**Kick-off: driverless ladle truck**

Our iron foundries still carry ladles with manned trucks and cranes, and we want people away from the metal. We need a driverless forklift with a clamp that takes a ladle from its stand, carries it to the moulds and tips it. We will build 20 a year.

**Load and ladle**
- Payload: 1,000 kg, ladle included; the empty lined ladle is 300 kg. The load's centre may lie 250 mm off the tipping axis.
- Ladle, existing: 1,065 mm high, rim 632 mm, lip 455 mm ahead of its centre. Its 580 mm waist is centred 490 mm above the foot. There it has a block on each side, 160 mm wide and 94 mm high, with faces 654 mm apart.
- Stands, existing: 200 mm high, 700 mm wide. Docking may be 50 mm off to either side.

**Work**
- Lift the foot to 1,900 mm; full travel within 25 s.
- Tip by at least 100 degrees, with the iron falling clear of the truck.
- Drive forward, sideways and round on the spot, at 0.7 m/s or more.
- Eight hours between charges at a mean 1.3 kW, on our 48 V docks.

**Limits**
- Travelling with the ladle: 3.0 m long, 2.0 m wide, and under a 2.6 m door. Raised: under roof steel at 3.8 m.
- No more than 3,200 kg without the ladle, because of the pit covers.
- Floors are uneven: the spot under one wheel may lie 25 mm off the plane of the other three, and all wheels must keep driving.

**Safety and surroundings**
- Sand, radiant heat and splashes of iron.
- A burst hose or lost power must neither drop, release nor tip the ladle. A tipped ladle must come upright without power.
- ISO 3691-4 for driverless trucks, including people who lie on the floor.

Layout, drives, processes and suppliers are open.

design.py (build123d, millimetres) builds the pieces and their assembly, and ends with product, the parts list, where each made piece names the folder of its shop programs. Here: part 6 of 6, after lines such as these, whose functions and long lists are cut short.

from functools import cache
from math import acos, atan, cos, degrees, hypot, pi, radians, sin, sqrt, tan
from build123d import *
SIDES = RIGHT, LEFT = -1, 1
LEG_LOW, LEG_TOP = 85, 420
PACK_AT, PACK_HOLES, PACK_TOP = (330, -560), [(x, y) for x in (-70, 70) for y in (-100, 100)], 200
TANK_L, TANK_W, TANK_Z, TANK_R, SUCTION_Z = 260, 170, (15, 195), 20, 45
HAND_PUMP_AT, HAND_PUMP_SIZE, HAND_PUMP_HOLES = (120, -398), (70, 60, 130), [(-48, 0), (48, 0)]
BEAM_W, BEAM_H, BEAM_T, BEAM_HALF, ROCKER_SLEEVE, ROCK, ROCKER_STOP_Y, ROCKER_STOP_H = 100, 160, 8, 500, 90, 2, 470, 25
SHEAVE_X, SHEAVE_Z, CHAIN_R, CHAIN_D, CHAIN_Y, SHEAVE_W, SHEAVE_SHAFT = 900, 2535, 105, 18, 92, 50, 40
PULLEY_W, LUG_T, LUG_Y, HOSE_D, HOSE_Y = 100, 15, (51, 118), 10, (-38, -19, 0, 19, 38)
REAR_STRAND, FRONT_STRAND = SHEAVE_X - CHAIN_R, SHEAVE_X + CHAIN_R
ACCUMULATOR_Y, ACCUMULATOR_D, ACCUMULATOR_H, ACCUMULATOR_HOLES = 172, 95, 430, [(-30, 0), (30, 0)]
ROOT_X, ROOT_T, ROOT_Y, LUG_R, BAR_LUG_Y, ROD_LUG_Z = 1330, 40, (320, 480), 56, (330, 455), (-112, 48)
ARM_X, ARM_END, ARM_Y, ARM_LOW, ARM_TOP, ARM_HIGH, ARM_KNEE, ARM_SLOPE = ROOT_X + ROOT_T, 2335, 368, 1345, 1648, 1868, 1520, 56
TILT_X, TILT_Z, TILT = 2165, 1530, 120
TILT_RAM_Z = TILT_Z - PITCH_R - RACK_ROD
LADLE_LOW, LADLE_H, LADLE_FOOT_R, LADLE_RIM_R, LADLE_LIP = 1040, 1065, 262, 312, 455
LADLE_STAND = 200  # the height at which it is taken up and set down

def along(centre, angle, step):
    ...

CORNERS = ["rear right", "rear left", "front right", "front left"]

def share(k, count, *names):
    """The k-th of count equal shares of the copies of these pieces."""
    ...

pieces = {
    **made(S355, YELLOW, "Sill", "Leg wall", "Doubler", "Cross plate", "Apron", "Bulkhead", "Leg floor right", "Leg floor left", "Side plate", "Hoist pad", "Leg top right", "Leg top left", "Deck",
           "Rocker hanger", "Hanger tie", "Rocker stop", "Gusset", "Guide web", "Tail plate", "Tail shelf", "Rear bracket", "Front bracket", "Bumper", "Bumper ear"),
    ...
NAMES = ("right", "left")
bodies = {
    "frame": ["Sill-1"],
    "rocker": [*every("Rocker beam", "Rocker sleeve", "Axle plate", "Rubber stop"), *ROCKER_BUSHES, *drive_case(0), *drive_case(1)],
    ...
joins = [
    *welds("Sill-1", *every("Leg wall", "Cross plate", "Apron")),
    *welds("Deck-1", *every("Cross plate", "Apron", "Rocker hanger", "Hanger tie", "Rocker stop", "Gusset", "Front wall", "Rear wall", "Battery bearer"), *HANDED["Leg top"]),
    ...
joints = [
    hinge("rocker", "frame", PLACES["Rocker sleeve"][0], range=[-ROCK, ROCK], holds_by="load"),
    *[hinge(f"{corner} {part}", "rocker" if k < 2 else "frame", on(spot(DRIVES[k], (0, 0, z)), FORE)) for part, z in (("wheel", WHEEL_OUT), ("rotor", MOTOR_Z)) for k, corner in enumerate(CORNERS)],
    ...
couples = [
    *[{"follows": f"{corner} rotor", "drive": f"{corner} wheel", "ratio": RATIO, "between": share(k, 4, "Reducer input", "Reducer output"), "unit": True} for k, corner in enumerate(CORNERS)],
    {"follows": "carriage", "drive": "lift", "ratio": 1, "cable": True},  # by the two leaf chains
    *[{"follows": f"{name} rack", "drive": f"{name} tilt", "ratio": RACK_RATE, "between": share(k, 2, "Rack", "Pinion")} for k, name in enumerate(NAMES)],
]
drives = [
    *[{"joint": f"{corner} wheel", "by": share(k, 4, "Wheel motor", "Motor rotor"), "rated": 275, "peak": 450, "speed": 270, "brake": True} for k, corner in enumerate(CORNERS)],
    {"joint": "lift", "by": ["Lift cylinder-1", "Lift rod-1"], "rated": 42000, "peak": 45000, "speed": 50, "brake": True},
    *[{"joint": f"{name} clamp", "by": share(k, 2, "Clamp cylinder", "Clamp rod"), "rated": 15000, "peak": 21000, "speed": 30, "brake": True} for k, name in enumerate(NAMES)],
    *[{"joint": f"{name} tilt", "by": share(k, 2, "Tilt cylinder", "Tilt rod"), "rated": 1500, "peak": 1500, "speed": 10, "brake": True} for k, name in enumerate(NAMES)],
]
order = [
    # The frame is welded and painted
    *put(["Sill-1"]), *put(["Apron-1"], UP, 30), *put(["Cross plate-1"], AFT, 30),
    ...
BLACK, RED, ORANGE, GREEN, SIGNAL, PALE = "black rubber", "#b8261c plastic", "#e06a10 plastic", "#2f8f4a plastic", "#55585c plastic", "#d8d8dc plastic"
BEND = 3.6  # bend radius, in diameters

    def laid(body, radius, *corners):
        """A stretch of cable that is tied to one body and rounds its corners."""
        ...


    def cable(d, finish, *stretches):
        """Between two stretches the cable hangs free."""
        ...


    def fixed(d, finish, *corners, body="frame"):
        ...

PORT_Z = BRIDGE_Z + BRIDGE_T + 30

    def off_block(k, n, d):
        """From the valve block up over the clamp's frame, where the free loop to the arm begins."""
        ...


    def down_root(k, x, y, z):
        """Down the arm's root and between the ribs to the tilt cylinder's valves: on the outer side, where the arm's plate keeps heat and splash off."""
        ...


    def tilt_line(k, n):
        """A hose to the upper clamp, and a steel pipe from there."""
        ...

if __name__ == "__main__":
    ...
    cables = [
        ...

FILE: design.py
        fixed(HOSE_D, "zinc steel", *[(*along((FRONT_STRAND, ACCUMULATOR_Y), -60, step), PORT_Z) for step in (ACCUMULATOR_D / 2, 100)], (FRONT_STRAND + 50, 60, PORT_Z), body="carriage"),
        fixed(HOSE_D, BLACK, *[(HAND_PUMP_AT[0], y, LEG_TOP + SUCTION_Z) for y in (PACK_AT[1] + TANK_W / 2, HAND_PUMP_AT[1] - HAND_PUMP_SIZE[1] / 2)]),
        fixed(HOSE_D, BLACK, *[(x, y, LEG_TOP + 80) for x, y in ((HAND_PUMP_AT[0] + HAND_PUMP_SIZE[0] / 2, HAND_PUMP_AT[1]), (PACK_AT[0], HAND_PUMP_AT[1]), (PACK_AT[0], PACK_AT[1] + 70))]),
        *[line for k in range(2) for n in range(2) for line in tilt_line(k, n)],
        *[cable(5, SIGNAL, off_block(k, 2, 5), laid(f"{name} arm", BEND * 5, *down_root(k, ARM_X + 8, ROOT_Y[1] - 8, TILT_RAM_Z - 15))) for k, name in enumerate(NAMES)],
    ]

    both = lambda joint, value: {f"{name} {joint}": value for name in NAMES}
    lifted = lambda z: {"lift": z, **{idler: round(-degrees(z / CHAIN_R), 1) for idler in ("right sheave", "left sheave", "hose pulley")}}  # chains and hoses turn their idlers
    product = {
        "name": "Mecanum ladle carrier, a driverless forklift with tipping clamp",
        "yearly": 20,
        "pieces": pieces,
        "bodies": bodies,
        "joins": joins,
        "joints": joints,
        "stops": [{"joint": "rocker", "at": s * ROCK, "between": ["Rocker beam-1", f"Rocker stop-{k + 1}"]} for k, s in enumerate(SIDES)],
        "couples": couples,
        "drives": drives,
        "tools": [{"on": "Jaw plate-1", "at": [TILT_X, 0, TILT_Z], "payload_kg": 1000}],
        "carries": [{"on": ["Ladle-1"], "newtons": 6900}],
        "rolls": {"along": [0, 1, 0], "wheels": [[f"{corner} wheel", *share(k, 4, "Mecanum roller tyre")] for k, corner in enumerate(CORNERS)]},
        "cables": cables,
        "order": order,
        "tolerances": {"together": [["Doubler", "Mast foot"]]},  # the dowel holes are reamed through both once the mast is shimmed and bolted
        "show": [
            {"light": True, "seconds": 0.2},
            {"move": lifted((LADLE_STAND - LADLE_LOW) / 2), "seconds": 0.8},
            {"move": {**both("clamp", 120), "ladle": 120}, "seconds": 0.5},
            {"move": {**both("clamp", 0), "ladle": 0}, "seconds": 0.5},
            {"move": {"roll": 900}, "seconds": 1.1},
            {"move": lifted(300), "seconds": 1},
            {"move": both("tilt", 110), "seconds": 1.3},
            {"move": {**both("tilt", 0), **lifted(0), "roll": 0}, "seconds": 1.1},
        ],
        "spec": {"grams": 2500000, "volts": 48, "watts": 1300, "run_hours": 8},
    }
